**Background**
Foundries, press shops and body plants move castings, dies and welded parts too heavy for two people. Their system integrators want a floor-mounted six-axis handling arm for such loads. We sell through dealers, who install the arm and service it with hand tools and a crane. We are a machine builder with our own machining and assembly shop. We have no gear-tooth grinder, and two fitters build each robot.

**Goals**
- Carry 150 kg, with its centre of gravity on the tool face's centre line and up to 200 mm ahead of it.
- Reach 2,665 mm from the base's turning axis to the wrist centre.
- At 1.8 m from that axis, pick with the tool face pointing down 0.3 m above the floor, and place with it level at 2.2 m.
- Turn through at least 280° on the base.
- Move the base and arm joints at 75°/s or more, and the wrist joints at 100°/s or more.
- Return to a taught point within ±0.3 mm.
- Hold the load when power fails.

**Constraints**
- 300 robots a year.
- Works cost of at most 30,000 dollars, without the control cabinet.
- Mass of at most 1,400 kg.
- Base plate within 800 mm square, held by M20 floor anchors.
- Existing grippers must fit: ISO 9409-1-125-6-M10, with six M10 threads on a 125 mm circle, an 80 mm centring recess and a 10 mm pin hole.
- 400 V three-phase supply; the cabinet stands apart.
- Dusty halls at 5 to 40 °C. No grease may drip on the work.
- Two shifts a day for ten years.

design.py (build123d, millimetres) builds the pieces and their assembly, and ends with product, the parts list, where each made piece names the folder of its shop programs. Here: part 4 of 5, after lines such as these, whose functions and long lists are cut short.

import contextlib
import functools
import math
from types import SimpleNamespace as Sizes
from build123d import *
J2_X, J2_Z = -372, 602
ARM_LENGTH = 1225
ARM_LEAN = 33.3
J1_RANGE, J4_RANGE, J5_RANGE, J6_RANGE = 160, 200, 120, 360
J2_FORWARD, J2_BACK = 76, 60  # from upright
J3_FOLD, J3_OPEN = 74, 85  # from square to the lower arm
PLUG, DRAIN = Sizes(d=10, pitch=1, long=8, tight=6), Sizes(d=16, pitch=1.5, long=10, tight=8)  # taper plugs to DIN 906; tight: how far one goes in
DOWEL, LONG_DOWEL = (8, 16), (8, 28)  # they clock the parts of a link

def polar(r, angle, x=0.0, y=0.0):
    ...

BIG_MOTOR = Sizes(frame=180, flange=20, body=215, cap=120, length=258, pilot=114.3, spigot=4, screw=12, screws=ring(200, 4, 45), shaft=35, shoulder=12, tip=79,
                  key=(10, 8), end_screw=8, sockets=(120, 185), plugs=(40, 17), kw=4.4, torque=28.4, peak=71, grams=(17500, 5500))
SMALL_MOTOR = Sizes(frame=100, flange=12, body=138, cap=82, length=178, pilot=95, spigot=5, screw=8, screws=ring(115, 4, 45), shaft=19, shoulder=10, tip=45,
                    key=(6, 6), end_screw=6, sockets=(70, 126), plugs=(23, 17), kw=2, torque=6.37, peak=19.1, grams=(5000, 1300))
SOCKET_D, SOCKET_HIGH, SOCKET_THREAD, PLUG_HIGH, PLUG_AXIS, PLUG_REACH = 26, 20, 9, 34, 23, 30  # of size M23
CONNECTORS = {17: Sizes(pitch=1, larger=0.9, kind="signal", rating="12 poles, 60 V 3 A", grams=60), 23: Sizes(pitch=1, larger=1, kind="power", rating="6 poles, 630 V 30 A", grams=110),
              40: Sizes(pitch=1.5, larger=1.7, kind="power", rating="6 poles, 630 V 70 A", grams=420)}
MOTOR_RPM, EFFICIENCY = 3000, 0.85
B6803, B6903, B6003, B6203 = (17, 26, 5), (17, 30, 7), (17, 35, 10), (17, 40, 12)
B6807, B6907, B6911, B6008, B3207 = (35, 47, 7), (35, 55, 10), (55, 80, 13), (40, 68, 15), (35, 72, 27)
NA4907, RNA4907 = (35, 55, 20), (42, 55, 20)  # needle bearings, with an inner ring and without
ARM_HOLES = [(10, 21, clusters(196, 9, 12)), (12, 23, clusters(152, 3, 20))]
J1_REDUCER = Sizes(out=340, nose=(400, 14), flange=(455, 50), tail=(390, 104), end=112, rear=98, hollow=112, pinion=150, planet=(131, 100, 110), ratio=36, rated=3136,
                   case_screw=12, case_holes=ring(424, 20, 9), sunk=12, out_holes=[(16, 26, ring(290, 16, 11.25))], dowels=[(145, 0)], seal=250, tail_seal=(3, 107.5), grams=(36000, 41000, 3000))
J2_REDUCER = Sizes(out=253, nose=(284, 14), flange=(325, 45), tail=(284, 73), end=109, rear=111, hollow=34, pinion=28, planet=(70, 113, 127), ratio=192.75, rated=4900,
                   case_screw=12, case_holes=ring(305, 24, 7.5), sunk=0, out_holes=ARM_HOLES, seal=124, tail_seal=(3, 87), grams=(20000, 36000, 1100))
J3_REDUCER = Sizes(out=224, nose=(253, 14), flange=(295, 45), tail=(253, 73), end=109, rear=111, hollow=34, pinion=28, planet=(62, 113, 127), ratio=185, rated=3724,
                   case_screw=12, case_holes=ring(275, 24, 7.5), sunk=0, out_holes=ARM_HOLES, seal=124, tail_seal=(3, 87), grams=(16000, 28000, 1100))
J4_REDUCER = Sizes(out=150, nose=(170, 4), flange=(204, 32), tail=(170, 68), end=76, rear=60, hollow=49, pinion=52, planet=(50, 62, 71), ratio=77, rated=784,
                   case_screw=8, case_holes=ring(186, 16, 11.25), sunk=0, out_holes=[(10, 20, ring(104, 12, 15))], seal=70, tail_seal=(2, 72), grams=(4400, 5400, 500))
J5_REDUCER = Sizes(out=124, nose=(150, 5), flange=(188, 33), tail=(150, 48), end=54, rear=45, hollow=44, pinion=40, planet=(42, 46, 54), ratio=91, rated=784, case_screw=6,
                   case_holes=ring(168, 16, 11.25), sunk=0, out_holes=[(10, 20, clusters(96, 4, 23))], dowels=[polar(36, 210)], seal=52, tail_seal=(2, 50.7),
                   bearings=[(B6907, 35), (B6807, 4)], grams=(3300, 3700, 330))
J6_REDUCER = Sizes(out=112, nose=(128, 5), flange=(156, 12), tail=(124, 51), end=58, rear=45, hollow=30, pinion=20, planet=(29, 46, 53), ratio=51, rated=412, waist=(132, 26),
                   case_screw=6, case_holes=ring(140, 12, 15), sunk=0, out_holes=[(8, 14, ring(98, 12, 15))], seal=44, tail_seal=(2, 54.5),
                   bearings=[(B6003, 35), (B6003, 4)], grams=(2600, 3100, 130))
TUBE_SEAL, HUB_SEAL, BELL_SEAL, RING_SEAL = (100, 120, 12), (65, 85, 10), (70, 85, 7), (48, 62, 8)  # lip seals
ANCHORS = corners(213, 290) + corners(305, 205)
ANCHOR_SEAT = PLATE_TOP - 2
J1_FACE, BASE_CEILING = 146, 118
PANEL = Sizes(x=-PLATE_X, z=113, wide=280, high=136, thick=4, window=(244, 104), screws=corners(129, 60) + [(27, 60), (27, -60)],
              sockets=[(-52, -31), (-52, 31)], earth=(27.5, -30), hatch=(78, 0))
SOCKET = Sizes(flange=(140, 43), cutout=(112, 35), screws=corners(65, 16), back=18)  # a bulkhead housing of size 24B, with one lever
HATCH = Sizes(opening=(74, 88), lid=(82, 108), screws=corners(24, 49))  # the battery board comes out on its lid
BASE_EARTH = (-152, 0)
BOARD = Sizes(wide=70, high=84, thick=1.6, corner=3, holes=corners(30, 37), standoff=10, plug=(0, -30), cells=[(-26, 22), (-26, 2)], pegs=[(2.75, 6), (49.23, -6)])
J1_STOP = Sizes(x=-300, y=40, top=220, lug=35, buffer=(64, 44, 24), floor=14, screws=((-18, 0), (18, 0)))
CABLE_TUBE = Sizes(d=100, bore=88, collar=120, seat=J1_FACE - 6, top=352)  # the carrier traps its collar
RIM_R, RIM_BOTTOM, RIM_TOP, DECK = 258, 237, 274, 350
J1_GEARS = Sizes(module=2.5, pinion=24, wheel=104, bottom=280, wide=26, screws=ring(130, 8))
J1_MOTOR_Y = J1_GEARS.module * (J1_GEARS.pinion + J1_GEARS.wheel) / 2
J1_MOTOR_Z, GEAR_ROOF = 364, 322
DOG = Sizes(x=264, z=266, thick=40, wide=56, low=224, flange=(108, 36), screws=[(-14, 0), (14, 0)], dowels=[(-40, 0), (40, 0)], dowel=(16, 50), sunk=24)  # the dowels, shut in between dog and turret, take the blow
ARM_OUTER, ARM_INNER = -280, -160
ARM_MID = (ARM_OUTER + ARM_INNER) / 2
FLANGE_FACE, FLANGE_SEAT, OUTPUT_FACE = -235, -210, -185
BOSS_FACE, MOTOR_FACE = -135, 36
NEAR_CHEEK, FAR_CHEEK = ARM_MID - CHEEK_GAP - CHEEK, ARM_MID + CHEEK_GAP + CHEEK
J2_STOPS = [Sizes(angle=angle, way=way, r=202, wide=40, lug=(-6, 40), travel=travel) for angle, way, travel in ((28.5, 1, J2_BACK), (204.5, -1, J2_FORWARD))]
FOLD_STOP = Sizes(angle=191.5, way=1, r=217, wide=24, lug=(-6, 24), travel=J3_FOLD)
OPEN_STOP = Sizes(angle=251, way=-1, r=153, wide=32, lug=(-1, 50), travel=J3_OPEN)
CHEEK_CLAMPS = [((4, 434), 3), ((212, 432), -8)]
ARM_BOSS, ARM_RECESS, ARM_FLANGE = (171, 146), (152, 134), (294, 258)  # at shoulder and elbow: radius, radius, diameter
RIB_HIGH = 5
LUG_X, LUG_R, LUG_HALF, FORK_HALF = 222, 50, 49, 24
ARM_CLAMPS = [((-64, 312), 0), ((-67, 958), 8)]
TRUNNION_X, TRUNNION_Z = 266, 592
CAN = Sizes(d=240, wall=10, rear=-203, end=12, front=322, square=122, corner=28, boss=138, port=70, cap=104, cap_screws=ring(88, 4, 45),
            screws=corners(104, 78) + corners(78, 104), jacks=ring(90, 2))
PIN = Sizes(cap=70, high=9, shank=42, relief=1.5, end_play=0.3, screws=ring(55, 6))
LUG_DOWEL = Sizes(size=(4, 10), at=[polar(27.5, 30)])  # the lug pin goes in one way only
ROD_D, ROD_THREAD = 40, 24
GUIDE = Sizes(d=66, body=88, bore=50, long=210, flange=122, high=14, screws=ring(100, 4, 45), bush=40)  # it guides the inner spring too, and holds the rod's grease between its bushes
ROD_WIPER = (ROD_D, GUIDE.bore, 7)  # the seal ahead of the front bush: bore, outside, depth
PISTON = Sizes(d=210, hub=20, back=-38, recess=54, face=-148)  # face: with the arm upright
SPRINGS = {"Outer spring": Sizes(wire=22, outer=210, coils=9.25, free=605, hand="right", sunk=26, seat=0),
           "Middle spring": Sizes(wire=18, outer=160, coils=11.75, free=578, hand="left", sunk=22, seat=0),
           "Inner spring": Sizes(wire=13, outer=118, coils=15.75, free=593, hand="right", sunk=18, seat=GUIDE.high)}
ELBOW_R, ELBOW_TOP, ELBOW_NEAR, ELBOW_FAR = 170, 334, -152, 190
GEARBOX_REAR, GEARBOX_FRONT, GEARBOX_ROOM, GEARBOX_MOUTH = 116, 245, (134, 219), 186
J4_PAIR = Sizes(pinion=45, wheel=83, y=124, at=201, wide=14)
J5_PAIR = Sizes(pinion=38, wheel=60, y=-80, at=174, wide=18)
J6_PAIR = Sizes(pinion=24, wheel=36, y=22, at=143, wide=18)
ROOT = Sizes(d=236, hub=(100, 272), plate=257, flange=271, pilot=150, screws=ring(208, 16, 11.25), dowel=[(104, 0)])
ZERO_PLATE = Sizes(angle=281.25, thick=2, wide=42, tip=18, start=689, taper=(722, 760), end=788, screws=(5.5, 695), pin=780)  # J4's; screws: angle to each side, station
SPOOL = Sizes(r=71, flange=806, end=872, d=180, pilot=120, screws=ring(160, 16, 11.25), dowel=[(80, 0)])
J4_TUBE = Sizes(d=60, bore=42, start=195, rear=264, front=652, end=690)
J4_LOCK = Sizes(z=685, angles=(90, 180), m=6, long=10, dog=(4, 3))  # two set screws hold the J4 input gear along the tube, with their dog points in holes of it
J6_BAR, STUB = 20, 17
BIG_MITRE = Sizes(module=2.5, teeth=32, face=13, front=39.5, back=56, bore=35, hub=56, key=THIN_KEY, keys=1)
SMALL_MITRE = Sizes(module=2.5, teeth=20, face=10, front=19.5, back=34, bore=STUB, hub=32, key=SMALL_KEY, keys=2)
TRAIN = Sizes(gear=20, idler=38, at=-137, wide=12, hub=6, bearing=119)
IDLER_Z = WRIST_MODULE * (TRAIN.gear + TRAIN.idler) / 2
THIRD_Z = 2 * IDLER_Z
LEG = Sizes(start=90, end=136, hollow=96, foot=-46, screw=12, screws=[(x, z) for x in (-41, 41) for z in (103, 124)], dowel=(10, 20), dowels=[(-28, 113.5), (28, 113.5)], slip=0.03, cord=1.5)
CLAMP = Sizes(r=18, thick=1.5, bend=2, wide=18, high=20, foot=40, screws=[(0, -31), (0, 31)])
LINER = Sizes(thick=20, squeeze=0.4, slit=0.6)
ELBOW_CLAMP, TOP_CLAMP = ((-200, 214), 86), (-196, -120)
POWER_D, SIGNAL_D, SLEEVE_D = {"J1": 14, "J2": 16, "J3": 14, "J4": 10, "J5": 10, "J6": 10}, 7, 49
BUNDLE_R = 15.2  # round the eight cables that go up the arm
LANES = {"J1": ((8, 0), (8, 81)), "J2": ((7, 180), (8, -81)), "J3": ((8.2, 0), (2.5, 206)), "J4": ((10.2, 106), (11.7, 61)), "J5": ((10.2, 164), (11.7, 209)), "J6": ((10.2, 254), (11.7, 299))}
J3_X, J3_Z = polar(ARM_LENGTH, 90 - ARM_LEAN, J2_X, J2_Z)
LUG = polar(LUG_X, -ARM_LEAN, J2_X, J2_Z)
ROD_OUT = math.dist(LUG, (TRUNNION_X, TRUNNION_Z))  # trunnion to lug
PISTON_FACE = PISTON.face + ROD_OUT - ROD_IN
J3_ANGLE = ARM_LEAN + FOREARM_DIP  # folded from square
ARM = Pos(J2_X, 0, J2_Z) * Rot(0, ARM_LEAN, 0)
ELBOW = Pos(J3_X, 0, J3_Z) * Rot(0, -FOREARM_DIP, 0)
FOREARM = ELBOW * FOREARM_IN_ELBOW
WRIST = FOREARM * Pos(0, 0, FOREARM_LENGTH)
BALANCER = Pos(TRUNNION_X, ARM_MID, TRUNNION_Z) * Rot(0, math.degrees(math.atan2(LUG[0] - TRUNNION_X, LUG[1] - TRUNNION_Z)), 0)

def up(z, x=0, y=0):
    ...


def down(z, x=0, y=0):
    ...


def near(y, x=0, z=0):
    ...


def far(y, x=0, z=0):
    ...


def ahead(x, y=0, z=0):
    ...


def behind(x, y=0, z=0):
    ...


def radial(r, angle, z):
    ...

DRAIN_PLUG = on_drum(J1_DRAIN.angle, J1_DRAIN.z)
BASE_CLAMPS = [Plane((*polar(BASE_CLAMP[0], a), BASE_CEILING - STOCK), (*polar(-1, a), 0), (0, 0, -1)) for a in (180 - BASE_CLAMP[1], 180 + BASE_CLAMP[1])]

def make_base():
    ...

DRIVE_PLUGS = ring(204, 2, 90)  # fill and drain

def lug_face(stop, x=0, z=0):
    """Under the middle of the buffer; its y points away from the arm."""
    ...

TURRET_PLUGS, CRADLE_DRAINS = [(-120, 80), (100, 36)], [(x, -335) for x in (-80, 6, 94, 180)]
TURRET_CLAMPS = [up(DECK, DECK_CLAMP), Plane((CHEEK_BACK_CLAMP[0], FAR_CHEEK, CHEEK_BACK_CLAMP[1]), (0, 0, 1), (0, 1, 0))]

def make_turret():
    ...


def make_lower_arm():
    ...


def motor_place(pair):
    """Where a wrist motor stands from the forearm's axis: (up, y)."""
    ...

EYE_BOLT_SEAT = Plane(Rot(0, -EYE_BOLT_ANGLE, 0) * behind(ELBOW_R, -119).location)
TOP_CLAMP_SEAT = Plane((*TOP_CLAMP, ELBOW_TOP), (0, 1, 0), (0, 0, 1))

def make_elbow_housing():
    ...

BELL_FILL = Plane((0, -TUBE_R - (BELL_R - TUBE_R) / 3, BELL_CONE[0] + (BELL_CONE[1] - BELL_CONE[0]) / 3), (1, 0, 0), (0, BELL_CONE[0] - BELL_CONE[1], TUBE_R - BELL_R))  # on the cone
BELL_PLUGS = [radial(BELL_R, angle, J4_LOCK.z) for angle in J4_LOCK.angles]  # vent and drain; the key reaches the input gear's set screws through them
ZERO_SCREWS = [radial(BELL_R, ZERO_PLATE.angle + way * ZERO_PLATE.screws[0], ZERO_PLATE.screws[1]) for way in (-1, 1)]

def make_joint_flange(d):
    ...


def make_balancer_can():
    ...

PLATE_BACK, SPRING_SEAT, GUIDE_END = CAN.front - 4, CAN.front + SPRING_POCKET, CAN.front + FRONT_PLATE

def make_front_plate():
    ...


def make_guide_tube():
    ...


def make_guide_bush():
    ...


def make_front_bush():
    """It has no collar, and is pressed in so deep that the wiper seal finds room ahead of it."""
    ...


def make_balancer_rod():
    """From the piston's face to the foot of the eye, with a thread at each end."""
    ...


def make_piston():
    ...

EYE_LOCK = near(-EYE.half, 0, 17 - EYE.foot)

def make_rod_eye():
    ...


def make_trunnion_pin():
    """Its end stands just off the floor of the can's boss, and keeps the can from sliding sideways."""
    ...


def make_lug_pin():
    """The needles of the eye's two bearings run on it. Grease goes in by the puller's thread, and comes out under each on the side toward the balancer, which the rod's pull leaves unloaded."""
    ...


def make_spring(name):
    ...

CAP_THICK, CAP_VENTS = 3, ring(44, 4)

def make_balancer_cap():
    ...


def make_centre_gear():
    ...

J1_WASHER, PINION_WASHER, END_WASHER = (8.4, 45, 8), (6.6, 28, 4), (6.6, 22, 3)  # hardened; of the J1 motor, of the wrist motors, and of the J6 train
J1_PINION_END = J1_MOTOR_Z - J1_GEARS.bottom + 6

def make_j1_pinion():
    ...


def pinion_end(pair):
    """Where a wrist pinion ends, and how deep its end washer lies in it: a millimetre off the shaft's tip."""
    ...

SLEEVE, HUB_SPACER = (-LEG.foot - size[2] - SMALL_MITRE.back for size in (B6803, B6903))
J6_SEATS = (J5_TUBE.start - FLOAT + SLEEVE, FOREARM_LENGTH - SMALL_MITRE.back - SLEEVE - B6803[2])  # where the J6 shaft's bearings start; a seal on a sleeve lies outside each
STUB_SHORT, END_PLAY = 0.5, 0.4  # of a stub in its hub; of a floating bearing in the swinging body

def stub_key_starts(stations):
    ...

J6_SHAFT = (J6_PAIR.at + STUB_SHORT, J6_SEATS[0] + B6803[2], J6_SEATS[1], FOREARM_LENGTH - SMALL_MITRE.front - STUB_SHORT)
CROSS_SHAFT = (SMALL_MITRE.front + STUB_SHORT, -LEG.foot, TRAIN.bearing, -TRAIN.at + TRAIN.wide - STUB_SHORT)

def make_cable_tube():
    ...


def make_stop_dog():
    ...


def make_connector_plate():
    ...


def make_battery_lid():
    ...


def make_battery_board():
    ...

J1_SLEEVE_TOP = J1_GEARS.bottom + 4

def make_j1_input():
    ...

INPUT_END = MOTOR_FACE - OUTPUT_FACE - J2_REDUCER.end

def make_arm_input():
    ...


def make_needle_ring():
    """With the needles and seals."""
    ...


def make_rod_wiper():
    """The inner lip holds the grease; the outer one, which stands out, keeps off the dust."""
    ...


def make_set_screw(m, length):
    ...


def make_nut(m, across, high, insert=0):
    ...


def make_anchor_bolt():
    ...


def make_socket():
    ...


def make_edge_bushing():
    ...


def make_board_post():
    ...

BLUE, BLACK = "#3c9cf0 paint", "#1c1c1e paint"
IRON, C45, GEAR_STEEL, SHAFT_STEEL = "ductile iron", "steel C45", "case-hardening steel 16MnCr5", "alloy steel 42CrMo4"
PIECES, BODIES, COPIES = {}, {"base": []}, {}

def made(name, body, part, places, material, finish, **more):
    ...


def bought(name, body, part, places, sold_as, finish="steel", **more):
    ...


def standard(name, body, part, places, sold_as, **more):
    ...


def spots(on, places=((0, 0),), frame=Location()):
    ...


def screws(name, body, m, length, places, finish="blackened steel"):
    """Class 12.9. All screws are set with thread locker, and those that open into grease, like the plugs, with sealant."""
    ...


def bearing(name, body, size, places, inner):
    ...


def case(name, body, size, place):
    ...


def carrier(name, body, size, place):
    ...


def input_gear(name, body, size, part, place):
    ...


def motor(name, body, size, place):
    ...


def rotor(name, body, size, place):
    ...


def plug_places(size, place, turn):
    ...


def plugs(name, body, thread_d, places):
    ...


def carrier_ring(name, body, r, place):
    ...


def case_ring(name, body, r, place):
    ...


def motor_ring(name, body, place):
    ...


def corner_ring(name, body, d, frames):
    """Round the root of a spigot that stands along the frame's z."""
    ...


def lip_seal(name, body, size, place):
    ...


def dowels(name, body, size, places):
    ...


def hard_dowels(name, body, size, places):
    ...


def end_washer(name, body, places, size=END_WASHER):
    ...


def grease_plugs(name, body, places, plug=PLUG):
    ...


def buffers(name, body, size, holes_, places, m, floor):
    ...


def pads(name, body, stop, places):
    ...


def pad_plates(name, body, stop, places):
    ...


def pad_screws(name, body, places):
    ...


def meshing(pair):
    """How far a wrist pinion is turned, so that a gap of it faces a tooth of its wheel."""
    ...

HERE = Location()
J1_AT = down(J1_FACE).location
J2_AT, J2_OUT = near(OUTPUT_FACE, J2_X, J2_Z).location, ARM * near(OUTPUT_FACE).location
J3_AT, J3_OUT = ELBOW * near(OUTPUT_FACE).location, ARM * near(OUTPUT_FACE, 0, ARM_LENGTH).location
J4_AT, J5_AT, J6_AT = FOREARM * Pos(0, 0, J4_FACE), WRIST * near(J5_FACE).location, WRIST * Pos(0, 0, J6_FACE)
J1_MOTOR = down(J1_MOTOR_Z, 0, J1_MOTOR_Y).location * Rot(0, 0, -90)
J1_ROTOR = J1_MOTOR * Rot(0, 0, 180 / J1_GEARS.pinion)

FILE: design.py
J2_MOTOR = near(MOTOR_FACE, J2_X, J2_Z).location * Rot(0, 0, -90)
J3_MOTOR = ELBOW * near(MOTOR_FACE).location * Rot(0, 0, 180)
J4_MOTOR, J5_MOTOR, J6_MOTOR = (FOREARM * Pos(*motor_place(pair), GEARBOX_REAR) for pair in (J4_PAIR, J5_PAIR, J6_PAIR))
J4_ROTOR, J5_ROTOR, J6_ROTOR = (place * Rot(0, 0, meshing(pair)) for place, pair in ((J4_MOTOR, J4_PAIR), (J5_MOTOR, J5_PAIR), (J6_MOTOR, J6_PAIR)))
PLUGS = {"J1": plug_places("big", J1_MOTOR, (-90, -90)), "J2": plug_places("long", J2_MOTOR, (-90, -90)), "J3": plug_places("big", J3_MOTOR, (90, 90)),
         "J4": plug_places("small", J4_MOTOR, (0, -40)), "J5": plug_places("small", J5_MOTOR, (0, -40)), "J6": plug_places("small", J6_MOTOR, (0, -40))}
FLANGES = [ARM * near(FLANGE_SEAT, 0, z).location for z in (0, ARM_LENGTH)]
J5_INPUT = WRIST * near(0).location * Rot(0, 0, 180 / BIG_MITRE.teeth)
CROSS, THIRD = (WRIST * near(0, 0, z).location * Rot(0, 0, 180 / SMALL_MITRE.teeth) for z in (0, THIRD_Z))
IDLER = WRIST * near(0, 0, IDLER_Z).location
IDLER_AT = IDLER * Pos(0, 0, -TRAIN.at) * Rot(0, 0, 180 / TRAIN.idler)
J6_INPUT = WRIST * Pos(0, 0, THIRD_Z)
BACKWARD = down(0).location
ROD = BALANCER * Pos(0, 0, PISTON_FACE)
SPRINGS_AT = {name: ROD * Pos(0, 0, -spring.sunk) for name, spring in SPRINGS.items()}
EYE_AT = BALANCER * Pos(0, 0, ROD_OUT)
TRUNNIONS = [near(NEAR_CHEEK, TRUNNION_X, TRUNNION_Z).location, far(FAR_CHEEK, TRUNNION_X, TRUNNION_Z).location]
TRUNNION_BEARINGS = [BALANCER * side(y).location * Pos(0, 0, -NA4907[2]) for side, y in ((near, -CAN.boss), (far, CAN.boss))]
LUG_PIN = ARM * near(ARM_MID - LUG_HALF, LUG_X).location
LUG_BEARINGS = [EYE_AT * near(y).location for y in (0, RNA4907[2])]
PANEL_AT = ahead(PANEL.x, 0, PANEL.z).location
LID_AT = PANEL_AT * Pos(*PANEL.hatch, PANEL.thick)
POSTS = [LID_AT * Pos(*at) * BACKWARD for at in BOARD.holes]
BOARD_AT = LID_AT * Pos(0, 0, -BOARD.standoff) * BACKWARD
SOCKETS = [PANEL_AT * Pos(x, y, PANEL.thick) * Rot(0, 0, 180 * (y < 0)) for x, y in PANEL.sockets]  # their levers swing away from each other
J1_BUFFERS = [Pos(J1_STOP.x, y, J1_STOP.top) for y in (-J1_STOP.y, J1_STOP.y)]
SHOULDER_BUFFERS = [lug_face(stop, J2_X, J2_Z).location for stop in J2_STOPS]
FOLD_BUFFER, OPEN_BUFFER = (ELBOW * lug_face(stop).location for stop in (FOLD_STOP, OPEN_STOP))
ZERO_PLATE_SCREWS = [FOREARM * on.offset(ZERO_PLATE.thick).location for on in ZERO_SCREWS]
# The clamps of the arm's eight cables, and of the four that end on the turret
CLAMPS = {"base": [BASE_CLAMPS[0].location],
          "turret": [near(NEAR_CHEEK, *at).location * Rot(0, 0, angle) for at, angle in CHEEK_CLAMPS] + [TURRET_CLAMPS[0].location],
          "lower arm": [ARM * near(ARM_OUTER - RIB_HIGH, *at).location * Rot(0, 0, 90 - angle) for at, angle in ARM_CLAMPS],
          "elbow": [ELBOW * near(ELBOW_NEAR - 1, *ELBOW_CLAMP[0]).location * Rot(0, 0, ELBOW_CLAMP[1]), ELBOW * TOP_CLAMP_SEAT.location]}
LEAD_CLAMPS = {"base": BASE_CLAMPS[1].location, "turret": TURRET_CLAMPS[1].location}
ALL_CLAMPS = [(body, at) for body, places in CLAMPS.items() for at in places] + list(LEAD_CLAMPS.items())
LINER_IN_CLAMP = behind(-LINER.thick / 2).location


def z_at(frame, z):
    return frame * Pos(0, 0, z)


def round_on(frames, places, z=0):
    return [frame * Pos(*at, z) for frame in (frames if isinstance(frames, list) else [frames]) for at in places]


def case_screws(frame, r):
    return round_on(frame, r.case_holes, -r.flange[1] - r.sunk)


def stub_keys(frame, starts):
    return [frame * Rot(0, 0, a) * Pos(STUB / 2, 0, z) for z in starts for a in (0, 180)]


def stub_ends(frame, stations):
    return [z_at(frame, stations[0] - STUB_SHORT) * BACKWARD, z_at(frame, stations[-1] + STUB_SHORT)]


def pinion_washer(frame, pair):
    end, sunk = pinion_end(pair)
    return z_at(frame, end - sunk)


def world(frame, *at):
    return (frame * Pos(*at)).position


def along(frame, *way):
    return world(frame, *way) - frame.position


STUBS = [("J6 shaft", FOREARM, J6_SHAFT), ("cross shaft", CROSS, CROSS_SHAFT), ("third shaft", THIRD, CROSS_SHAFT)]
STUB_KEYS = [(body, stub_keys(at, stub_key_starts(stations))) for body, at, stations in STUBS] + [("J6 input", stub_keys(J6_INPUT, CROSS_SHAFT[:1]))]
STUB_ENDS = [(body, stub_ends(at, stations)) for body, at, stations in STUBS]
STUB_ENDS += [("J6 input", [z_at(J6_INPUT, SMALL_MITRE.front) * BACKWARD]), ("swing", [z_at(IDLER_AT, B6203[2])])]
# Bearings of the J6 train: the bodies of the outer and the inner ring, and the place
THIN_BEARINGS = [*(("J5 shaft", "J6 shaft", z_at(FOREARM, z)) for z in J6_SEATS), ("J5 input", "cross shaft", z_at(CROSS, -LEG.foot - B6803[2]))]
TRAIN_BEARINGS = [("swing", "cross shaft", z_at(CROSS, TRAIN.bearing)), ("swing", "third shaft", z_at(THIRD, TRAIN.bearing)),
                  ("swing", "third shaft", z_at(THIRD, -LEG.foot - B6903[2]))]
SLEEVES = [("J6 shaft", z_at(FOREARM, J6_SEATS[0] - SLEEVE)), ("J6 shaft", z_at(FOREARM, J6_SEATS[1] + B6803[2])), ("cross shaft", z_at(CROSS, SMALL_MITRE.back))]
SHAFT_SEALS = [z_at(FOREARM, J6_SEATS[0] - 1) * BACKWARD, z_at(FOREARM, J6_SEATS[1] + B6803[2] + 1)]  # their lips face the grease
HUB_SPACERS = [("third shaft", z_at(THIRD, SMALL_MITRE.back)), ("cross shaft", z_at(CROSS, TRAIN.bearing + B6903[2])), ("third shaft", z_at(THIRD, TRAIN.bearing + B6903[2]))]
J4_BEARINGS = [z_at(FOREARM, J4_TUBE.rear - B6911[2]), z_at(FOREARM, J4_TUBE.front)]
J4_SET_SCREWS = [FOREARM * radial(B6911[0] / 2, angle, J4_LOCK.z).location for angle in J4_LOCK.angles]
FOREARM_PLUGS = [FOREARM * on.location for on in (BELL_FILL, *BELL_PLUGS)]


# ================================================================ harness
COLOURS = {"J1": "#e8553a", "J2": "#c8281e", "J3": "#f07048", "J4": "#c8281e", "J5": "#f07048", "J6": "#d8342a", "signal": "#4a2a78"}


def way(body, frame, *at, heading=None):
    return body, world(frame, *at), along(frame, *heading) if heading else None


def through(body, clamp, back=False):
    return way(body, clamp, 0, 0, CLAMP.high, heading=(-1 if back else 1, 0, 0))


def in_clamp(body, k, back=False):
    return through(body, CLAMPS[body][k], back)


def headed(points):
    """The same points, each with the direction in which the cable passes it."""
    places = [p[1] for p in points]
    lean = lambda k: sum(((places[j + 1] - places[j]).normalized() for j in (k - 1, k) if 0 <= j < len(places) - 1), Vector())
    return [(body, at, (heading or lean(k)).normalized()) for k, (body, at, heading) in enumerate(points)]


def strand(middle, clamp, r, angle, twist=0):
    """One cable of a bundle, so far beside its middle line; its angle counts in the first clamp, and grows by twist up to the last point."""
    points, side, last = [], along(clamp, 0, 1, 0), middle[0][2]
    for k, (body, at, heading) in enumerate(middle):
        side, last = side - (last + heading) * (side.dot(heading) / (1 + last.dot(heading))), heading
        x, y = polar(r, angle + twist * max(k - 1, 0) / (len(middle) - 2))
        points.append((body, at + side * x + heading.cross(side) * y, heading))
    return points


def cable(d, finish, points):
    return {"d": d, "finish": finish, "through": [[body, [round(v, 1) for v in at], [round(v, 3) for v in heading]] for body, at, heading in headed(points)]}


def into(body, plug, thread_d):
    k = CONNECTORS[thread_d].larger
    return way(body, plug, 0, PLUG_REACH * k, PLUG_AXIS * k, heading=(0, -1, 0))


def base_loop(clamp, side):
    """From a clamp under the reducer round one side of the base, in a slack loop that unwinds as J1 turns, and loose up the cable tube."""
    loop, y = [(-95, 62, 62), (-20, 125, 42), (75, 160, 36), (145, 100, 36), (120, 30, 38), (60, 18, 54)], side * (BUNDLE_R + 2)
    return [way("base", clamp, -50, 0, CLAMP.high + 4, heading=(1, 0, 0)), through("base", clamp), *(way("base", HERE, a, side * b, z) for a, b, z in loop),
            way("base", HERE, 0, y, BASE_CEILING + 6, heading=(0, 0, 1)), way("turret", HERE, 0, y, CABLE_TUBE.top - 20, heading=(0, 0, 1))]


SLEEVE_Y = ARM_OUTER - RIB_HIGH - SLEEVE_D / 2 - 1
TRUNK = headed([
    way("turret", HERE, 66, 8, 404, heading=(1, 0, 0)), way("turret", HERE, 132, 0, 384), in_clamp("turret", 2),
    way("turret", HERE, 268, -14, 362), way("turret", HERE, 318, -104, 268), way("turret", HERE, 352, -222, 268), way("turret", HERE, 334, -340, 354), way("turret", HERE, 278, -407, 416),
    in_clamp("turret", 1, True), way("turret", HERE, 109, -411, 439), in_clamp("turret", 0, True), way("turret", HERE, -53, -411, 421), way("turret", HERE, -125, -410, 390),
    way("turret", HERE, -196, -402, 371), way("turret", HERE, -273, -385, 384),
    way("turret", HERE, -322, -350, 440), way("lower arm", ARM, 30, -318, -38), way("lower arm", ARM, -36, -312, 100), way("lower arm", ARM, -60, SLEEVE_Y, 250),
    in_clamp("lower arm", 0), way("lower arm", ARM, -70, SLEEVE_Y, 375), way("lower arm", ARM, -79, SLEEVE_Y, 640), way("lower arm", ARM, -76, SLEEVE_Y, 895), in_clamp("lower arm", 1),
    # the loop of J3 bows inward under the forearm, for the length that the opened elbow takes
    way("lower arm", ARM, -78, -320, 1016), way("lower arm", ARM, -134, -338, 1048), way("lower arm", ARM, -222, -312, 1022), way("elbow", ELBOW, -362, -165, 4),
    way("elbow", ELBOW, -318, -128, 64), way("elbow", ELBOW, -236, -180, 134), in_clamp("elbow", 0), way("elbow", ELBOW, -198, -174, 250), way("elbow", ELBOW, -197, -176, 312),
    way("elbow", ELBOW, -196, -163, 344), in_clamp("elbow", 1)])
SLEEVE_START, SLEEVE_TIES, DRAWN_IN = 14, (15, 16, 17, 21, 25, 28), 2 * BUNDLE_R + 1


def harness():
    cables = []
    to_arm = headed(base_loop(CLAMPS["base"][0], 1) + TRUNK)
    to_turret = headed(base_loop(LEAD_CLAMPS["base"], -1) + [through("turret", LEAD_CLAMPS["turret"])])
    for k, axis in enumerate(PLUGS):
        for signal in (0, 1):
            plug, lane, body = PLUGS[axis][signal], LANES[axis][signal], "turret" if k < 2 else "elbow"
            points = [way("base", SOCKETS[signal], 17 * k - 42.5, 0, -SOCKET.back, heading=(0, 0, -1))]
            points += strand(to_turret, LEAD_CLAMPS["base"], *lane, -90) if k < 2 else strand(to_arm, CLAMPS["base"][0], *lane)
            if axis == "J1":
                points += [way(body, HERE, 30, -8, 578 + 18 * signal), way(body, HERE, 110, 56, 540 + 40 * signal), way(body, HERE, 114, 246, 484 + 65 * signal)]
            elif axis == "J2":
                points += [way(body, HERE, -64, -2, 572 + 18 * signal), way(body, HERE, -125, 80 + 24 * signal, 520), way(body, HERE, -190, 160 + 55 * signal, 468)]
            elif axis == "J3":  # over the gearbox, and down its far side
                points += [way(body, ELBOW, -216 + 14 * signal, y, z) for y, z in ((0, 349), (152, 346), (208, 298))] + [way(body, ELBOW, -172, 200 + 20 * signal, 150)]
            elif axis != "J5":
                points += [way(body, ELBOW, -150 - 9 * signal - 20 * (axis == "J4"), plug.position.Y - 44, 352)]
            points.append(into(body, plug, (SMALL_MOTOR if k > 2 else BIG_MOTOR).plugs[signal]))
            cables.append(cable(SIGNAL_D if signal else POWER_D[axis], COLOURS["signal" if signal else axis] + " rubber", points))
    behind_panel = lambda x, y, z, heading=None: way("base", PANEL_AT, x, y, z, heading=heading)
    stud = behind_panel(*PANEL.earth, -6, (0, 0, 1))
    cables.append(cable(5, "#b8c832 rubber", [way("base", SOCKETS[0], -50, 10, -SOCKET.back, heading=(0, 0, -1)), behind_panel(12, -38, -36), stud]))
    cables.append(cable(5, "#b8c832 rubber", [way("base", HERE, *BASE_EARTH, BASE_CEILING - 6, heading=(-1, 0, -0.4)), way("base", HERE, -250, -14, 70), stud]))
    cables.append(cable(3, "black rubber", [way("base", BOARD_AT, *BOARD.plug, BOARD.thick + 7, heading=(0, 0, 1)), behind_panel(96, -20, -80), behind_panel(70, -70, -90), behind_panel(40, 10, -56),
                                            way("base", SOCKETS[1], 50, 10, -SOCKET.back, heading=(0, 0, 1))]))  # long enough to lay the lid down
    # the fabric sleeve and its ties: drawn in under the clamps, and full between them
    for first, last, d in ((SLEEVE_START, 31, DRAWN_IN), (SLEEVE_START, 18, SLEEVE_D), (20, 22, SLEEVE_D), (24, 29, SLEEVE_D), (7, 8, DRAWN_IN), (10, 11, DRAWN_IN)):
        cables.append(cable(d, "#303032 fabric", TRUNK[first:last + 1]))
    for body, at, heading in (TRUNK[k] for k in SLEEVE_TIES):
        cables.append(cable(SLEEVE_D + 1.5, "#c8c8c8 plastic", [(body, at + heading * step, heading) for step in (-1.5, 1.5)]))
    return cables


# ================================================================ order of assembly
def copies(*names):
    """All copies of the pieces named, or the one copy that a name with its number stands for."""
    return [c for name in names for c in COPIES.get(name, [name])]


def fit(names, way=None, travel=0):
    step = {"put": copies(*([names] if isinstance(names, str) else names))}
    return step if way is None else {**step, "from": tuple(way), "travel": travel}


def lead_in(name, *moves):
    return {"put": [name], "path": [tuple(move) for move in moves]}


def group(name, *steps):
    return {"group": name, "steps": list(steps)}


def rings(name, *numbers):
    return [f"{part}-{k}" for k in numbers or (1,) for part in (name, name + " race")]


UP, DOWN, NEAR, FAR = Vector(0, 0, 1), Vector(0, 0, -1), Vector(0, -1, 0), Vector(0, 1, 0)
FORE, AFT, TOP = along(FOREARM, 0, 0, 1), along(FOREARM, 0, 0, -1), along(FOREARM, 1, 0, 0)
TO_LUG, FROM_LUG = along(BALANCER, 0, 0, 1), along(BALANCER, 0, 0, -1)
OUT, IN = Vector(-1, 0, 0), Vector(1, 0, 0)


def motor_unit(axis, gear, way, travel, washer=True):
    """The gear goes onto the motor on the bench; way is where the shaft points."""
    held = [f"{axis} pinion washer", f"{axis} pinion screw"] if washer else [f"{axis} input screw"]
    return [group(f"{axis} drive", fit([f"{axis} motor", f"{axis} rotor"]), fit(f"{axis} motor ring", way, 90), fit(gear, way, 80), *[fit(name, way, 70) for name in held]), fit(f"@{axis} drive", -way, travel)]

def arm_reducer(axis):
    return [group(f"{axis} unit", fit([f"{axis} reducer", f"{axis} carrier"]), fit(f"{axis} case ring", FAR, 60), fit(f"{axis} seal ring", NEAR, 10)),
            fit(f"@{axis} unit", NEAR, 110), fit(f"{axis} case screw", NEAR, 100),
            *motor_unit(axis, f"{axis} input gear", NEAR, 130, False), fit(f"{axis} motor screw", FAR, 260)]


def from_beside(name, places, travel):
    """Screws round the forearm, each brought in from the side and then into its hole."""
    return [lead_in(copy, FORE * travel, along(FOREARM, *at, 0) * 0.5) for copy, at in zip(copies(name), places)]


def stub_end(k, way, travel=30):
    return [fit(f"End washer-{k}", way, travel), fit(f"End screw-{k}", way, travel)]


def stub_keys_in(k, way):
    return fit([f"Stub key-{2 * k - 1}", f"Stub key-{2 * k}"], way, 20)


def each_along(name, places, travel):
    """Every copy along the z of its own place."""
    return [fit(copy, along(at, 0, 0, 1), travel) for copy, at in zip(copies(name), places)]


def buffer_on(name, place, k=1):
    """A buffer onto its lug, and its screws from behind."""
    out = along(place, 0, 0, 1)
    return [fit([f"{name}-{k}", f"{name} plate-{k}"], out, 25), fit([f"{name} screw-{2 * k - 1}", f"{name} screw-{2 * k}"], -out, 40)]


def clamped(*numbers):
    steps = []
    for k in numbers:
        out = along(ALL_CLAMPS[k - 1][1], 0, 0, 1)
        steps += [fit(copies("Clamp liner", "Lead liner")[k - 1], out, 20), fit(f"Cable clamp-{k}", out, 45), fit([f"Clamp screw-{2 * k - 1}", f"Clamp screw-{2 * k}"], out, 20)]
    return steps


def turret_order():
    return [
        fit("Base"), fit("Cable tube ring", UP, 60), fit("Cable tube", UP, 80), fit("J1 drain plug", DRAIN_PLUG.z_dir, 20),
        group("panel", fit("Connector plate"), fit(["Power socket", "Signal socket"], OUT, 30), fit("Socket screw", OUT, 20), fit("Earth screw", IN, 20), fit("Earth nut", OUT, 20)),
        group("batteries", fit("Battery lid"), fit("Board post", IN, 10), fit("Battery board", IN, 20), fit("Board screw", IN, 20)),
        group("J1 unit", fit(["J1 reducer", "J1 carrier", "J1 input gear"]), fit("J1 dowel", DOWN, 20), fit("Centre gear", UP, 20), fit("Centre gear screw", UP, 40),
              fit("J1 seal ring", DOWN, 10), fit("J1 case ring", UP, 70)),
        group("turret", fit("Turret"), fit("Tube seal", DOWN, 110), fit("@J1 unit", DOWN, 80), fit("J1 case screw", DOWN, 110),
              fit("Stop dog dowel", IN, 30), fit("Stop dog", IN, 30), fit("Stop dog screw", IN, 60)),
        fit("@turret", UP, 220), fit("J1 carrier screw", DOWN, 50), fit("Base earth screw", DOWN, 20), fit("Edge bushing-1", UP, 20), fit("Edge bushing-2", DOWN, 20), *clamped(1, 9, 4, 10),
        fit("J1 buffer", UP, 20), fit("J1 buffer screw", UP, 40),
        fit("@panel", OUT, 40), fit("Connector plate screw", OUT, 20), fit("@batteries", OUT, 50), fit("Lid screw", OUT, 20),
        *motor_unit("J1", "J1 pinion", DOWN, 110), fit("J1 motor screw", UP, 260), fit(["Turret grease plug-1", "Turret grease plug-2"], UP, 20),
        fit(["Turret grease plug-3", "Turret grease plug-4"], FAR, 20), *arm_reducer("J2"),
        *buffer_on("J2 buffer", SHOULDER_BUFFERS[0]), *buffer_on("J2 buffer", SHOULDER_BUFFERS[1], 2)]


def balancer_order():
    return [
        group("piston", fit("Balancer rod"), fit("Piston", FROM_LUG, 60), fit("Piston nut", FROM_LUG, 30)),
        group("eye", fit("Rod eye"), fit("Eye bearing-1", NEAR, 25), fit("Eye bearing-2", FAR, 25)),
        group("balancer", fit("Guide tube"), fit("Guide bush", FROM_LUG, 45), fit("Front plate", TO_LUG, 30), fit("Guide screw", TO_LUG, 50), fit("Front bush", TO_LUG, 45), fit("Rod wiper seal", TO_LUG, 20),
              *[fit(name, FROM_LUG, 450) for name in reversed(SPRINGS)], fit("@piston", FROM_LUG, 560), fit("@eye", TO_LUG, 40), fit("Eye set screw", NEAR, 15),
              fit("Balancer can", FROM_LUG, 520), fit("Front plate screw", TO_LUG, 50), fit("Balancer cap", FROM_LUG, 10), fit("Cap screw", FROM_LUG, 20),
              fit(rings("Trunnion bearing", 1), NEAR, 25), fit(rings("Trunnion bearing", 2), FAR, 25)),
        fit("@balancer", FROM_LUG, 600), fit("Trunnion pin-1", NEAR, 60), fit("Trunnion pin-2", FAR, 60), fit(copies("Trunnion screw")[:6], NEAR, 20), fit(copies("Trunnion screw")[6:], FAR, 20),
        fit("Lug dowel", NEAR, 20), fit("Lug pin", NEAR, 110), fit("Lug pin screw", NEAR, 20), fit("Lug grease plug", NEAR, 20)]


def forearm_order():
    outward = along(FOREARM, *polar(1, ZERO_PLATE.angle), 0)
    return [
        group("bearing plate", fit("Bearing plate"), fit("Bearing plate ring", AFT, 15), fit(rings("J4 bearing", 1), FORE, 30), fit("J4 bearing circlip", FORE, 20), fit("Forearm dowel", FORE, 30),
              fit("J4 tube", FORE, 90), fit("Hub sleeve", AFT, 60), fit("Hub seal", AFT, 60), fit("J5 rear seal", AFT, 25)),
        group("mitre shafts", fit("Bevel cartridge"), fit("Wrist dowel", FORE, 30), fit("Cartridge seal", FORE, 50), fit(rings("Cartridge bearing"), FORE, 40), fit("Cartridge circlip", FORE, 20),
              fit("J5 tube", AFT, 190), fit("Mitre spacer", FORE, 40), fit("J5 key-2", TOP, 10), fit("J5 mitre gear-1", FORE, 30), fit("Mitre shim-1", FORE, 20), fit("J5 circlip-2", FORE, 20),
              fit(rings("J6 shaft bearing", 2), FORE, 20), fit("J6 shaft", AFT, 900), fit(rings("J6 shaft bearing", 1), AFT, 40), fit("Shaft sleeve-1", AFT, 40), fit("J6 shaft seal-1", AFT, 40),
              fit("Shaft sleeve-2", FORE, 30), fit("J6 shaft seal-2", FORE, 30), stub_keys_in(2, FORE), fit("J6 mitre gear-1", FORE, 30), *stub_end(2, FORE)),
        group("forearm", fit("Forearm tube"), fit("@bearing plate", AFT, 450), fit(rings("J4 bearing", 2), FORE, 60), fit("Bell seal", FORE, 40), fit("J4 key-1", TOP, 10), fit("J4 wheel", AFT, 60),
              fit("J4 circlip", AFT, 10), lead_in("J4 key-2", TOP * 6, FORE * 40), fit("J4 input gear", FORE, 40), *each_along("J4 set screw", J4_SET_SCREWS, 90),
              group("J4 unit", fit(["J4 reducer", "J4 carrier"]), fit("J4 case ring", AFT, 15)), fit("@J4 unit", FORE, 110), fit("J4 case screw", FORE, 90),
              fit("J4 seal ring", FORE, 30), fit("Output ring", FORE, 30), fit("Output ring screw", FORE, 40), fit("Ring seal", FORE, 15),
              fit("Spool dowel", FORE, 20), fit("Spool", FORE, 20), *from_beside("Spool screw", SPOOL.screws, 26),
              fit("@mitre shafts", FORE, 740), fit(rings("J5 rear bearing"), AFT, 70), fit("Wheel spacer", AFT, 60), fit("J5 key-1", TOP, 10), fit("J5 wheel", AFT, 60), fit("J5 circlip-1", AFT, 40),
              stub_keys_in(1, AFT), fit("J6 wheel", AFT, 30), *stub_end(1, AFT), *each_along("Forearm grease plug", FOREARM_PLUGS, 20),
              fit("Zero plate", outward, 20), *each_along("Zero plate screw", ZERO_PLATE_SCREWS, 15)),
        fit("@forearm", FORE, 130), *from_beside("Forearm screw", ROOT.screws, 46),
        *motor_unit("J6", "J6 pinion", FORE, 60), *motor_unit("J5", "J5 pinion", FORE, 90), *motor_unit("J4", "J4 pinion", FORE, 110), fit("Wrist motor screw", AFT, 30)]


def wrist_order():
    return [
        fit("Cartridge ring", FORE, 200), fit("Wrist housing", FORE, 200), *from_beside("Wrist screw", SPOOL.screws, 41), fit("Wrist grease plug-1", FORE, 20), fit("Wrist grease plug-2", TOP, 20),
        group("J5 unit", fit(["J5 reducer", "J5 carrier", "J5 input gear", *rings("J5 input bearing"), *rings("J5 tail bearing")]), fit("J5 case ring", FAR, 40),
              fit("Mitre shim-3", FAR, 30), fit("J5 key-3", along(J5_INPUT, 1, 0, 0), 10), fit("J5 mitre gear-2", FAR, 30), fit("Mitre shim-2", FAR, 20), fit("J5 circlip-3", FAR, 20), fit(rings("J6 shaft bearing", 3), FAR, 30),
              fit("Cross shaft-1", NEAR, 110), fit("Shaft sleeve-3", FAR, 30), stub_keys_in(3, FAR), fit("J6 mitre gear-2", FAR, 30), *stub_end(3, FAR), fit("J5 seal ring", NEAR, 40), fit("Swing dowel", NEAR, 20)),
        fit("@J5 unit", NEAR, 70), fit("J5 case screw", NEAR, 70), fit("Swing body", NEAR, 110), fit("Swing screw", NEAR, 55), fit("Swing grease plug-1", TOP, 20), fit("Swing grease plug-2", -TOP, 20),
        group("third shaft", fit("Cross shaft-2"), fit(rings("Train bearing", 3), FAR, 40), fit("Hub spacer-1", FAR, 30), stub_keys_in(5, FAR)),
        group("J6 unit", fit(["J6 reducer", "J6 carrier", "J6 input gear", *rings("J6 input bearing", 1, 2)]), fit("J6 case ring", AFT, 30),
              fit("Setting ring", AFT, 30), stub_keys_in(7, AFT), fit("J6 mitre gear-4", AFT, 30), *stub_end(7, AFT), fit("J6 seal ring", FORE, 10)),
        group("J6 head", fit("J6 housing"), fit("J6 grease plug", -TOP, 20), fit("Leg dowel", NEAR, 20), fit("@third shaft", NEAR, 40), lead_in("J6 mitre gear-3", FAR * 15, FORE * 70), *stub_end(5, FAR, 100),
              fit("Leg ring", NEAR, 110), fit("@J6 unit", FORE, 30), fit("J6 case screw", FORE, 60)),
        fit("@J6 head", FAR, 110), fit("Leg screw", NEAR, 120), fit(rings("Train bearing", 1, 2), NEAR, 35), fit("Idler pin", NEAR, 35),
        fit(["Hub spacer-2", "Hub spacer-3"], NEAR, 30), stub_keys_in(4, NEAR), stub_keys_in(6, NEAR), fit("Wrist gear", NEAR, 25),
        group("idler", fit("Idler gear"), fit(rings("Idler bearing"), NEAR, 20), fit("Idler circlip", NEAR, 10)), fit("@idler", NEAR, 25),
        *stub_end(4, NEAR), *stub_end(6, NEAR), *stub_end(8, NEAR), fit("Swing gasket", NEAR, 20), fit("Swing cover", NEAR, 20), fit("Cover screw", NEAR, 20),
        fit(rings("Cheek bearing"), FAR, 20), fit("Cheek ring", FAR, 10), fit("Wrist cheek", FAR, 30), fit("Cheek screw", FAR, 40),
        fit("Cheek grease plug", FAR, 20), fit("Tool flange", FORE, 20), fit("Tool flange screw", FORE, 40)]


def order():
    plugs_ = zip(copies(*[f"{axis} {kind}" for kind in ("plug", "encoder plug") for axis in ("J1", "J2", "J3", "Wrist")]), [pair[k] for k in (0, 1) for pair in PLUGS.values()])
    return [
        *turret_order(),
        fit("Lower arm", NEAR, 90), fit("Shoulder flange", NEAR, 80), fit(["Shoulder outer screw", "Shoulder inner screw"], NEAR, 120),
        *balancer_order(),
        arm_reducer("J3")[0],
        group("elbow", fit("Elbow housing"), *arm_reducer("J3")[1:3], *buffer_on("J3 buffer", OPEN_BUFFER), *buffer_on("J3 fold buffer", FOLD_BUFFER)),
        fit("@elbow", FAR, 90), fit("Elbow flange", NEAR, 80), fit(["Elbow outer screw", "Elbow inner screw"], NEAR, 120), *arm_reducer("J3")[3:],
        fit(["Elbow grease plug-1", "Elbow grease plug-2"], FAR, 20), fit(["Elbow grease plug-3", "Elbow grease plug-4"], AFT, 20), fit("Eye bolt", along(ELBOW * EYE_BOLT_SEAT.location, 0, 0, 1), 20),
        *forearm_order(), *wrist_order(),
        *[fit(name, along(place, 0, 0, 1), 20) for name, place in plugs_], *clamped(2, 3, 5, 6, 7, 8), *[fit(name, UP, 50) for name in copies("Anchor bolt")]]


# ================================================================ joints and drives
def hinge(name, on, moves, frame, span=None):
    """A hinge about the frame's z."""
    joint = {"name": name, "type": "hinge", "on": on, "moves": moves, "at": tuple(frame.position), "axis": tuple(along(frame, 0, 0, 1))}
    return {**joint, "range": [round(v, 2) for v in span]} if span else joint


def balancer_at(lean):
    x, z = polar(LUG_X, -lean, J2_X - TRUNNION_X, J2_Z - TRUNNION_Z)
    return math.degrees(math.atan2(z, -x) - math.atan2(LUG[1] - TRUNNION_Z, TRUNNION_X - LUG[0])), math.hypot(x, z) - ROD_OUT


def joints():
    tilts, strokes = zip(*[balancer_at(lean) for lean in range(-J2_FORWARD, J2_BACK + 1)])
    spinning = [("J1 gear", "turret", HERE), ("J1 rotor", "turret", Pos(0, J1_MOTOR_Y)), ("J2 rotor", "turret", J2_AT), ("J3 rotor", "elbow", J3_AT),
                ("J4 shaft", "elbow", FOREARM), ("J4 rotor", "elbow", J4_MOTOR), ("J5 input", "wrist", J5_AT), ("J5 shaft", "elbow", FOREARM), ("J5 rotor", "elbow", J5_MOTOR),
                ("J6 input", "swing", J6_AT), ("third shaft", "swing", THIRD), ("idler", "swing", IDLER), ("cross shaft", "swing", CROSS), ("J6 shaft", "elbow", FOREARM), ("J6 rotor", "elbow", J6_MOTOR)]
    return [hinge("J1", "base", "turret", up(J1_FACE).location, (-J1_RANGE, J1_RANGE)),
            hinge("J2", "turret", "lower arm", far(OUTPUT_FACE, J2_X, J2_Z).location, (-J2_FORWARD - ARM_LEAN, J2_BACK - ARM_LEAN)),
            hinge("J3", "lower arm", "elbow", far(OUTPUT_FACE, J3_X, J3_Z).location, (J3_ANGLE - J3_FOLD, J3_ANGLE + J3_OPEN)),
            hinge("J4", "elbow", "wrist", J4_AT, (-J4_RANGE, J4_RANGE)),
            hinge("J5", "wrist", "swing", WRIST * near(0).location, (-J5_RANGE, J5_RANGE)),
            hinge("J6", "swing", "flange", J6_AT, (-J6_RANGE, J6_RANGE)),
            hinge("balancer", "turret", "balancer", BALANCER * far(0).location, (min(tilts) - 0.2, max(tilts) + 0.2)),
            {**hinge("rod", "balancer", "rod", z_at(BALANCER, GUIDE_END), (min(strokes) - 0.2, max(strokes) + 0.2)), "type": "slide"},
            *[hinge(body, on, body, frame) for body, on, frame in spinning]]


def couples():
    geared = lambda follows, drive, ratio, a, b: {"follows": follows, "drive": drive, "ratio": ratio, "between": [a, b]}
    unit = lambda follows, axis, ratio: {**geared(follows, axis, ratio, f"{axis} input gear-1", f"{axis} carrier-1"), "unit": True}
    pair = lambda axis, p: geared(f"{axis} rotor", f"{axis} shaft", -p.wheel / p.pinion, f"{axis} pinion-1", f"{axis} wheel-1")
    return [unit("J1 gear", "J1", J1_REDUCER.ratio), geared("J1 rotor", "J1 gear", -J1_GEARS.wheel / J1_GEARS.pinion, "J1 pinion-1", "Centre gear-1"),
            unit("J2 rotor", "J2", -J2_REDUCER.ratio), unit("J3 rotor", "J3", J3_REDUCER.ratio),
            unit("J4 shaft", "J4", J4_REDUCER.ratio), pair("J4", J4_PAIR),
            unit("J5 input", "J5", J5_REDUCER.ratio), geared("J5 shaft", "J5 input", 1, "J5 mitre gear-1", "J5 mitre gear-2"), pair("J5", J5_PAIR),
            unit("J6 input", "J6", J6_REDUCER.ratio), geared("third shaft", "J6 input", -1, "J6 mitre gear-3", "J6 mitre gear-4"),
            geared("idler", "third shaft", -TRAIN.gear / TRAIN.idler, "Idler gear-1", "Wrist gear-2"), geared("cross shaft", "idler", -TRAIN.idler / TRAIN.gear, "Wrist gear-1", "Idler gear-1"),
            geared("J6 shaft", "cross shaft", 1, "J6 mitre gear-1", "J6 mitre gear-2"), pair("J6", J6_PAIR)]


def drive(axis, motor_, reducer, first_stage, speed, **more):
    """The lesser of what the motor gives through the gears and what the reducer bears."""
    gain = reducer.ratio * first_stage * EFFICIENCY
    assert speed * reducer.ratio * first_stage <= 6 * MOTOR_RPM
    return {"joint": axis, "by": [f"{axis} motor-1", f"{axis} rotor-1"], "rated": round(min(motor_.torque * gain, reducer.rated)),
            "peak": round(min(motor_.peak * gain, 2.5 * reducer.rated)), "speed": speed, "brake": True, **more}


def joins():
    seats = {"Base": ["Cable tube"], "J1 carrier": ["J1 dowel"], "Cable tube": ["Edge bushing"], "Turret": ["Tube seal", "Stop dog dowel"], "Guide tube": ["Guide bush", "Front bush", "Rod wiper seal"], "Rod eye": ["Eye bearing"],
             "Balancer can": ["Trunnion bearing"], "Lower arm": ["Lug dowel"], "Bearing plate": ["Hub seal", "Forearm dowel"], "Forearm tube": ["Bell seal"],
             "Output ring": ["Ring seal", "Spool dowel"], "Bevel cartridge": ["Cartridge seal", "Wrist dowel"], "J4 tube": ["J4 bearing race", "Hub sleeve", "J5 rear seal"],
             "J5 tube": ["J5 rear bearing race", "Cartridge bearing race", "J6 shaft bearing-2", "J6 shaft seal"],
             "J5 input gear": ["J6 shaft bearing-3"], "Wrist housing": ["Cheek bearing race"], "J5 carrier": ["Swing dowel"], "Swing body": ["Idler pin"],
             "J6 housing": ["Leg dowel", "Train bearing-3"], "Idler gear": ["Idler bearing"]}
    return ([[copy, f"{seat_}-1", "press"] for seat_, names in seats.items() for copy in copies(*names)]
            + [[liner, clamp, "clamp"] for liner, clamp in zip(copies("Clamp liner", "Lead liner"), copies("Cable clamp"))]
            + [[*pair, "glue"] for name in ("J2 buffer", "J3 buffer", "J3 fold buffer") for pair in zip(copies(name), copies(f"{name} plate"))])


if __name__ == "__main__":
    big, small = BIG_MOTOR, SMALL_MOTOR
    assembly = Compound(children=[
        # ---- base
        *made("Base", "base", make_base(), HERE, IRON, BLUE),  # Base
        *bought("Anchor bolt", "base", make_anchor_bolt(), spots(up(ANCHOR_SEAT), ANCHORS), "anchor bolt M20 with washer", "blackened steel"),  # Anchor bolt
        *made("Cable tube", "base", make_cable_tube(), HERE, "structural steel S355", "steel"),  # Cable tube
        *corner_ring("Cable tube ring", "base", CABLE_TUBE.d, down(CABLE_TUBE.seat).location),  # Cable tube ring
        *bought("Edge bushing", "base", make_edge_bushing(), [up(CABLE_TUBE.top).location, down(BASE_CEILING + 1).location], "cable bushing for an 88 mm hole", "black plastic", material="PA6"),  # Edge bushing
        *grease_plugs("J1 drain plug", "base", DRAIN_PLUG.location, DRAIN),  # J1 drain plug
        *buffers("J1 buffer", "base", J1_STOP.buffer, J1_STOP.screws, J1_BUFFERS, 8, J1_STOP.floor),  # J1 buffer
        *screws("J1 buffer screw", "base", 8, 25, round_on(J1_BUFFERS, J1_STOP.screws, J1_STOP.floor)),  # J1 buffer screw
        *made("Connector plate", "base", make_connector_plate(), PANEL_AT, "mild steel S235", BLACK),  # Connector plate
        *screws("Connector plate screw", "base", 6, 12, round_on(PANEL_AT, PANEL.screws, PANEL.thick)),  # Connector plate screw
        *bought("Power socket", "base", make_socket(), SOCKETS[0], "heavy-duty bulkhead socket 24B, keyed, modular: 3 poles 70 A, 15 poles 40 A, 12 poles 10 A and earth, 500 V", "dark grey paint", grams=420),  # Power socket
        *bought("Signal socket", "base", make_socket(), SOCKETS[1], "heavy-duty bulkhead socket 24B, keyed, 108 poles, 250 V 10 A", "dark grey paint", grams=360),  # Signal socket
        *screws("Socket screw", "base", 4, 8, round_on(SOCKETS, SOCKET.screws, 4)),  # Socket screw
        *screws("Earth screw", "base", 6, 16, PANEL_AT * Pos(*PANEL.earth) * BACKWARD, "zinc steel"),  # Earth screw
        *standard("Earth nut", "base", make_nut(6, 10, 5.2), PANEL_AT * Pos(*PANEL.earth, PANEL.thick), "ISO4032 M6"),  # Earth nut
        *screws("Base earth screw", "base", 6, 10, spots(down(BASE_CEILING), [BASE_EARTH]), "zinc steel"),  # Base earth screw
        *made("Battery lid", "base", make_battery_lid(), LID_AT, "mild steel S235", BLACK),  # Battery lid
        *screws("Lid screw", "base", 4, 8, round_on(LID_AT, HATCH.screws, PANEL.thick)),  # Lid screw
        *bought("Board post", "base", make_board_post(), POSTS, "hexagon spacer M3x10, male and female", "brass"),  # Board post
        *made("Battery board", "base", make_battery_board(), BOARD_AT, "FR4", "green plastic"),  # Battery board
        *screws("Board screw", "base", 3, 6, round_on(BOARD_AT, BOARD.holes, BOARD.thick), "zinc steel"),  # Board screw
        # ---- J1
        *carrier("J1 carrier", "base", "J1", J1_AT),  # J1 carrier
        *carrier_ring("J1 seal ring", "base", J1_REDUCER, J1_AT),  # J1 seal ring
        *dowels("J1 dowel", "base", DOWEL, spots(up(J1_FACE - DOWEL[1] / 2), J1_REDUCER.dowels)),  # J1 dowel
        *screws("J1 carrier screw", "base", 16, 50, spots(down(BASE_CEILING), J1_REDUCER.out_holes[0][2])),  # J1 carrier screw
        *case("J1 reducer", "turret", "J1", J1_AT),  # J1 reducer
        *case_ring("J1 case ring", "turret", J1_REDUCER, J1_AT),  # J1 case ring
        *screws("J1 case screw", "turret", 12, 60, case_screws(J1_AT, J1_REDUCER)),  # J1 case screw
        *input_gear("J1 input gear", "J1 gear", "J1", make_j1_input(), HERE),  # J1 input gear
        *made("Centre gear", "J1 gear", make_centre_gear(), Pos(0, 0, J1_SLEEVE_TOP), GEAR_STEEL, "steel"),  # Centre gear
        *screws("Centre gear screw", "J1 gear", 8, 25, spots(up(J1_SLEEVE_TOP + 10), J1_GEARS.screws)),  # Centre gear screw
        *motor("J1 motor", "turret", "big", J1_MOTOR),  # J1 motor
        *motor_ring("J1 motor ring", "turret", J1_MOTOR),  # J1 motor ring
        *rotor("J1 rotor", "J1 rotor", "big", J1_ROTOR),  # J1 rotor
        *made("J1 pinion", "J1 rotor", make_j1_pinion(), J1_ROTOR, GEAR_STEEL, "steel"),  # J1 pinion
        *end_washer("J1 pinion washer", "J1 rotor", z_at(J1_ROTOR, J1_PINION_END), J1_WASHER),  # J1 pinion washer
        *screws("J1 pinion screw", "J1 rotor", 8, 30, z_at(J1_ROTOR, J1_PINION_END + J1_WASHER[2])),  # J1 pinion screw
        *screws("J1 motor screw", "turret", 12, 40, round_on(J1_MOTOR * Pos(0, 0, -big.flange) * BACKWARD, big.screws)),  # J1 motor screw
        *plugs("J1 plug", "turret", big.plugs[0], PLUGS["J1"][0]),  # J1 plug
        *plugs("J1 encoder plug", "turret", big.plugs[1], PLUGS["J1"][1]),  # J1 encoder plug
        # ---- turret
        *made("Turret", "turret", make_turret(), HERE, IRON, BLUE),  # Turret
        *lip_seal("Tube seal", "turret", TUBE_SEAL, down(GEAR_ROOF + TUBE_SEAL[2]).location),  # Tube seal
        *made("Stop dog", "turret", make_stop_dog(), Pos(DOG.x, 0, DOG.z), C45, "blackened steel"),  # Stop dog
        *screws("Stop dog screw", "turret", 12, 45, spots(behind(DOG.x + DOG.thick - 13, 0, DOG.z), DOG.screws)),  # Stop dog screw
        *hard_dowels("Stop dog dowel", "turret", DOG.dowel, spots(behind(DOG.x - DOG.sunk, 0, DOG.z), DOG.dowels)),  # Stop dog dowel
        *grease_plugs("Turret grease plug", "turret", spots(up(DECK), TURRET_PLUGS) + spots(far(MOTOR_FACE, J2_X, J2_Z), DRIVE_PLUGS)),  # Turret grease plug
        *pads("J2 buffer", "turret", J2_STOPS[0], SHOULDER_BUFFERS),  # J2 buffer
        *pad_plates("J2 buffer plate", "turret", J2_STOPS[0], SHOULDER_BUFFERS),  # J2 buffer plate
        *pad_screws("J2 buffer screw", "turret", SHOULDER_BUFFERS),  # J2 buffer screw
        # ---- J2
        *case("J2 reducer", "turret", "J2", J2_AT),  # J2 reducer
        *case_ring("J2 case ring", "turret", J2_REDUCER, J2_AT),  # J2 case ring
        *screws("J2 case screw", "turret", 12, 45, case_screws(J2_AT, J2_REDUCER)),  # J2 case screw
        *carrier("J2 carrier", "lower arm", "J2", J2_OUT),  # J2 carrier
        *carrier_ring("J2 seal ring", "lower arm", J2_REDUCER, J2_OUT),  # J2 seal ring
        *motor("J2 motor", "turret", "long", J2_MOTOR),  # J2 motor
        *motor_ring("J2 motor ring", "turret", J2_MOTOR),  # J2 motor ring
        *rotor("J2 rotor", "J2 rotor", "long", J2_MOTOR),  # J2 rotor
        *input_gear("J2 input gear", "J2 rotor", "J2", make_arm_input(), J2_MOTOR),  # J2 input gear
        *screws("J2 input screw", "J2 rotor", 8, 40, z_at(J2_MOTOR, INPUT_END - 8)),  # J2 input screw
        *screws("J2 motor screw", "turret", 12, 40, round_on(J2_MOTOR * Pos(0, 0, -big.flange) * BACKWARD, big.screws)),  # J2 motor screw
        *plugs("J2 plug", "turret", big.plugs[0], PLUGS["J2"][0]),  # J2 plug
        *plugs("J2 encoder plug", "turret", big.plugs[1], PLUGS["J2"][1]),  # J2 encoder plug
        # ---- lower arm
        *made("Lower arm", "lower arm", make_lower_arm(), ARM, IRON, BLUE),  # Lower arm
        *made("Shoulder flange", "lower arm", make_joint_flange(ARM_FLANGE[0]), FLANGES[0], C45, "steel"),  # Shoulder flange
        *made("Elbow flange", "lower arm", make_joint_flange(ARM_FLANGE[1]), FLANGES[1], C45, "steel"),  # Elbow flange
        *screws("Shoulder outer screw", "lower arm", 10, 55, round_on(FLANGES[0], ARM_HOLES[0][2], FLANGE_SEAT - FLANGE_FACE - 13)),  # Shoulder outer screw
        *screws("Shoulder inner screw", "lower arm", 12, 55, round_on(FLANGES[0], ARM_HOLES[1][2], FLANGE_SEAT - FLANGE_FACE - 15)),  # Shoulder inner screw
        *screws("Elbow outer screw", "lower arm", 10, 55, round_on(FLANGES[1], ARM_HOLES[0][2], FLANGE_SEAT - FLANGE_FACE - 13)),  # Elbow outer screw
        *screws("Elbow inner screw", "lower arm", 12, 55, round_on(FLANGES[1], ARM_HOLES[1][2], FLANGE_SEAT - FLANGE_FACE - 15)),  # Elbow inner screw
        # ---- balancer
        *made("Balancer can", "balancer", make_balancer_can(), BALANCER, IRON, BLUE),  # Balancer can
        *made("Front plate", "balancer", make_front_plate(), BALANCER, C45, "blackened steel"),  # Front plate
        *screws("Front plate screw", "balancer", 12, 30, round_on(BALANCER, CAN.screws, GUIDE_END - 12.5)),  # Front plate screw
        *made("Guide tube", "balancer", make_guide_tube(), BALANCER, C45, "blackened steel"),  # Guide tube
        *screws("Guide screw", "balancer", 6, 25, round_on(BALANCER, GUIDE.screws, GUIDE_END)),  # Guide screw
        *made("Guide bush", "balancer", make_guide_bush(), z_at(BALANCER, GUIDE_END - GUIDE.long) * BACKWARD, "phosphor bronze", "bronze"),  # Guide bush
        *made("Front bush", "balancer", make_front_bush(), z_at(BALANCER, GUIDE_END), "phosphor bronze", "bronze"),  # Front bush
        *bought("Rod wiper seal", "balancer", make_rod_wiper(), z_at(BALANCER, GUIDE_END - ROD_WIPER[2]), "double-lipped rod wiper seal 40x50x7/10", "black rubber", material="rubber NBR"),  # Rod wiper seal
        *made("Balancer cap", "balancer", make_balancer_cap(), z_at(BALANCER, CAN.rear) * BACKWARD, "mild steel S235", BLUE),  # Balancer cap
        *screws("Cap screw", "balancer", 5, 12, round_on(z_at(BALANCER, CAN.rear - CAP_THICK) * BACKWARD, CAN.cap_screws)),  # Cap screw
        *made("Outer spring", "balancer", make_spring("Outer spring"), SPRINGS_AT["Outer spring"], "spring steel", "blackened steel"),  # Outer spring
        *made("Middle spring", "balancer", make_spring("Middle spring"), SPRINGS_AT["Middle spring"], "spring steel", "blackened steel"),  # Middle spring
        *made("Inner spring", "balancer", make_spring("Inner spring"), SPRINGS_AT["Inner spring"], "spring steel", "blackened steel"),  # Inner spring
        *made("Balancer rod", "rod", make_balancer_rod(), ROD, SHAFT_STEEL, "chrome"),  # Balancer rod
        *made("Piston", "rod", make_piston(), ROD, C45, "blackened steel"),  # Piston
        *standard("Piston nut", "rod", make_nut(ROD_THREAD, 36, 21.5, 7.2), z_at(ROD, -PISTON.hub) * BACKWARD, f"ISO7040 M{ROD_THREAD}"),  # Piston nut
        *made("Rod eye", "rod", make_rod_eye(), EYE_AT, C45, "blackened steel"),  # Rod eye

        *standard("Eye set screw", "rod", make_set_screw(6, 8), spots(EYE_LOCK, frame=EYE_AT), "ISO4026 M6x8", finish="blackened steel"),  # Eye set screw
        *bought("Eye bearing", "rod", make_needle_ring(), LUG_BEARINGS, "needle roller bearing RNA4907-2RS"),  # Eye bearing
        *made("Lug pin", "lower arm", make_lug_pin(), LUG_PIN, GEAR_STEEL, "blackened steel"),  # Lug pin
        *standard("Lug grease plug", "lower arm", make_set_screw(8, 8), z_at(LUG_PIN, PIN.high), "ISO4026 M8x8", finish="blackened steel"),  # Lug grease plug
        *dowels("Lug dowel", "lower arm", LUG_DOWEL.size, round_on(LUG_PIN, LUG_DOWEL.at, -LUG_DOWEL.size[1] / 2)),  # Lug dowel
        *screws("Lug pin screw", "lower arm", 5, 12, round_on(LUG_PIN, PIN.screws, PIN.high - 5)),  # Lug pin screw
        *bearing("Trunnion bearing", "balancer", NA4907, TRUNNION_BEARINGS, False),  # Trunnion bearing
        *bearing("Trunnion bearing race", "turret", NA4907, TRUNNION_BEARINGS, True),  # Trunnion bearing race
        *made("Trunnion pin", "turret", make_trunnion_pin(), TRUNNIONS, SHAFT_STEEL, "blackened steel"),  # Trunnion pin
        *screws("Trunnion screw", "turret", 5, 12, round_on(TRUNNIONS, PIN.screws, PIN.high - 5)),  # Trunnion screw
        # ---- J3 and elbow
        *made("Elbow housing", "elbow", make_elbow_housing(), ELBOW, IRON, BLUE),  # Elbow housing
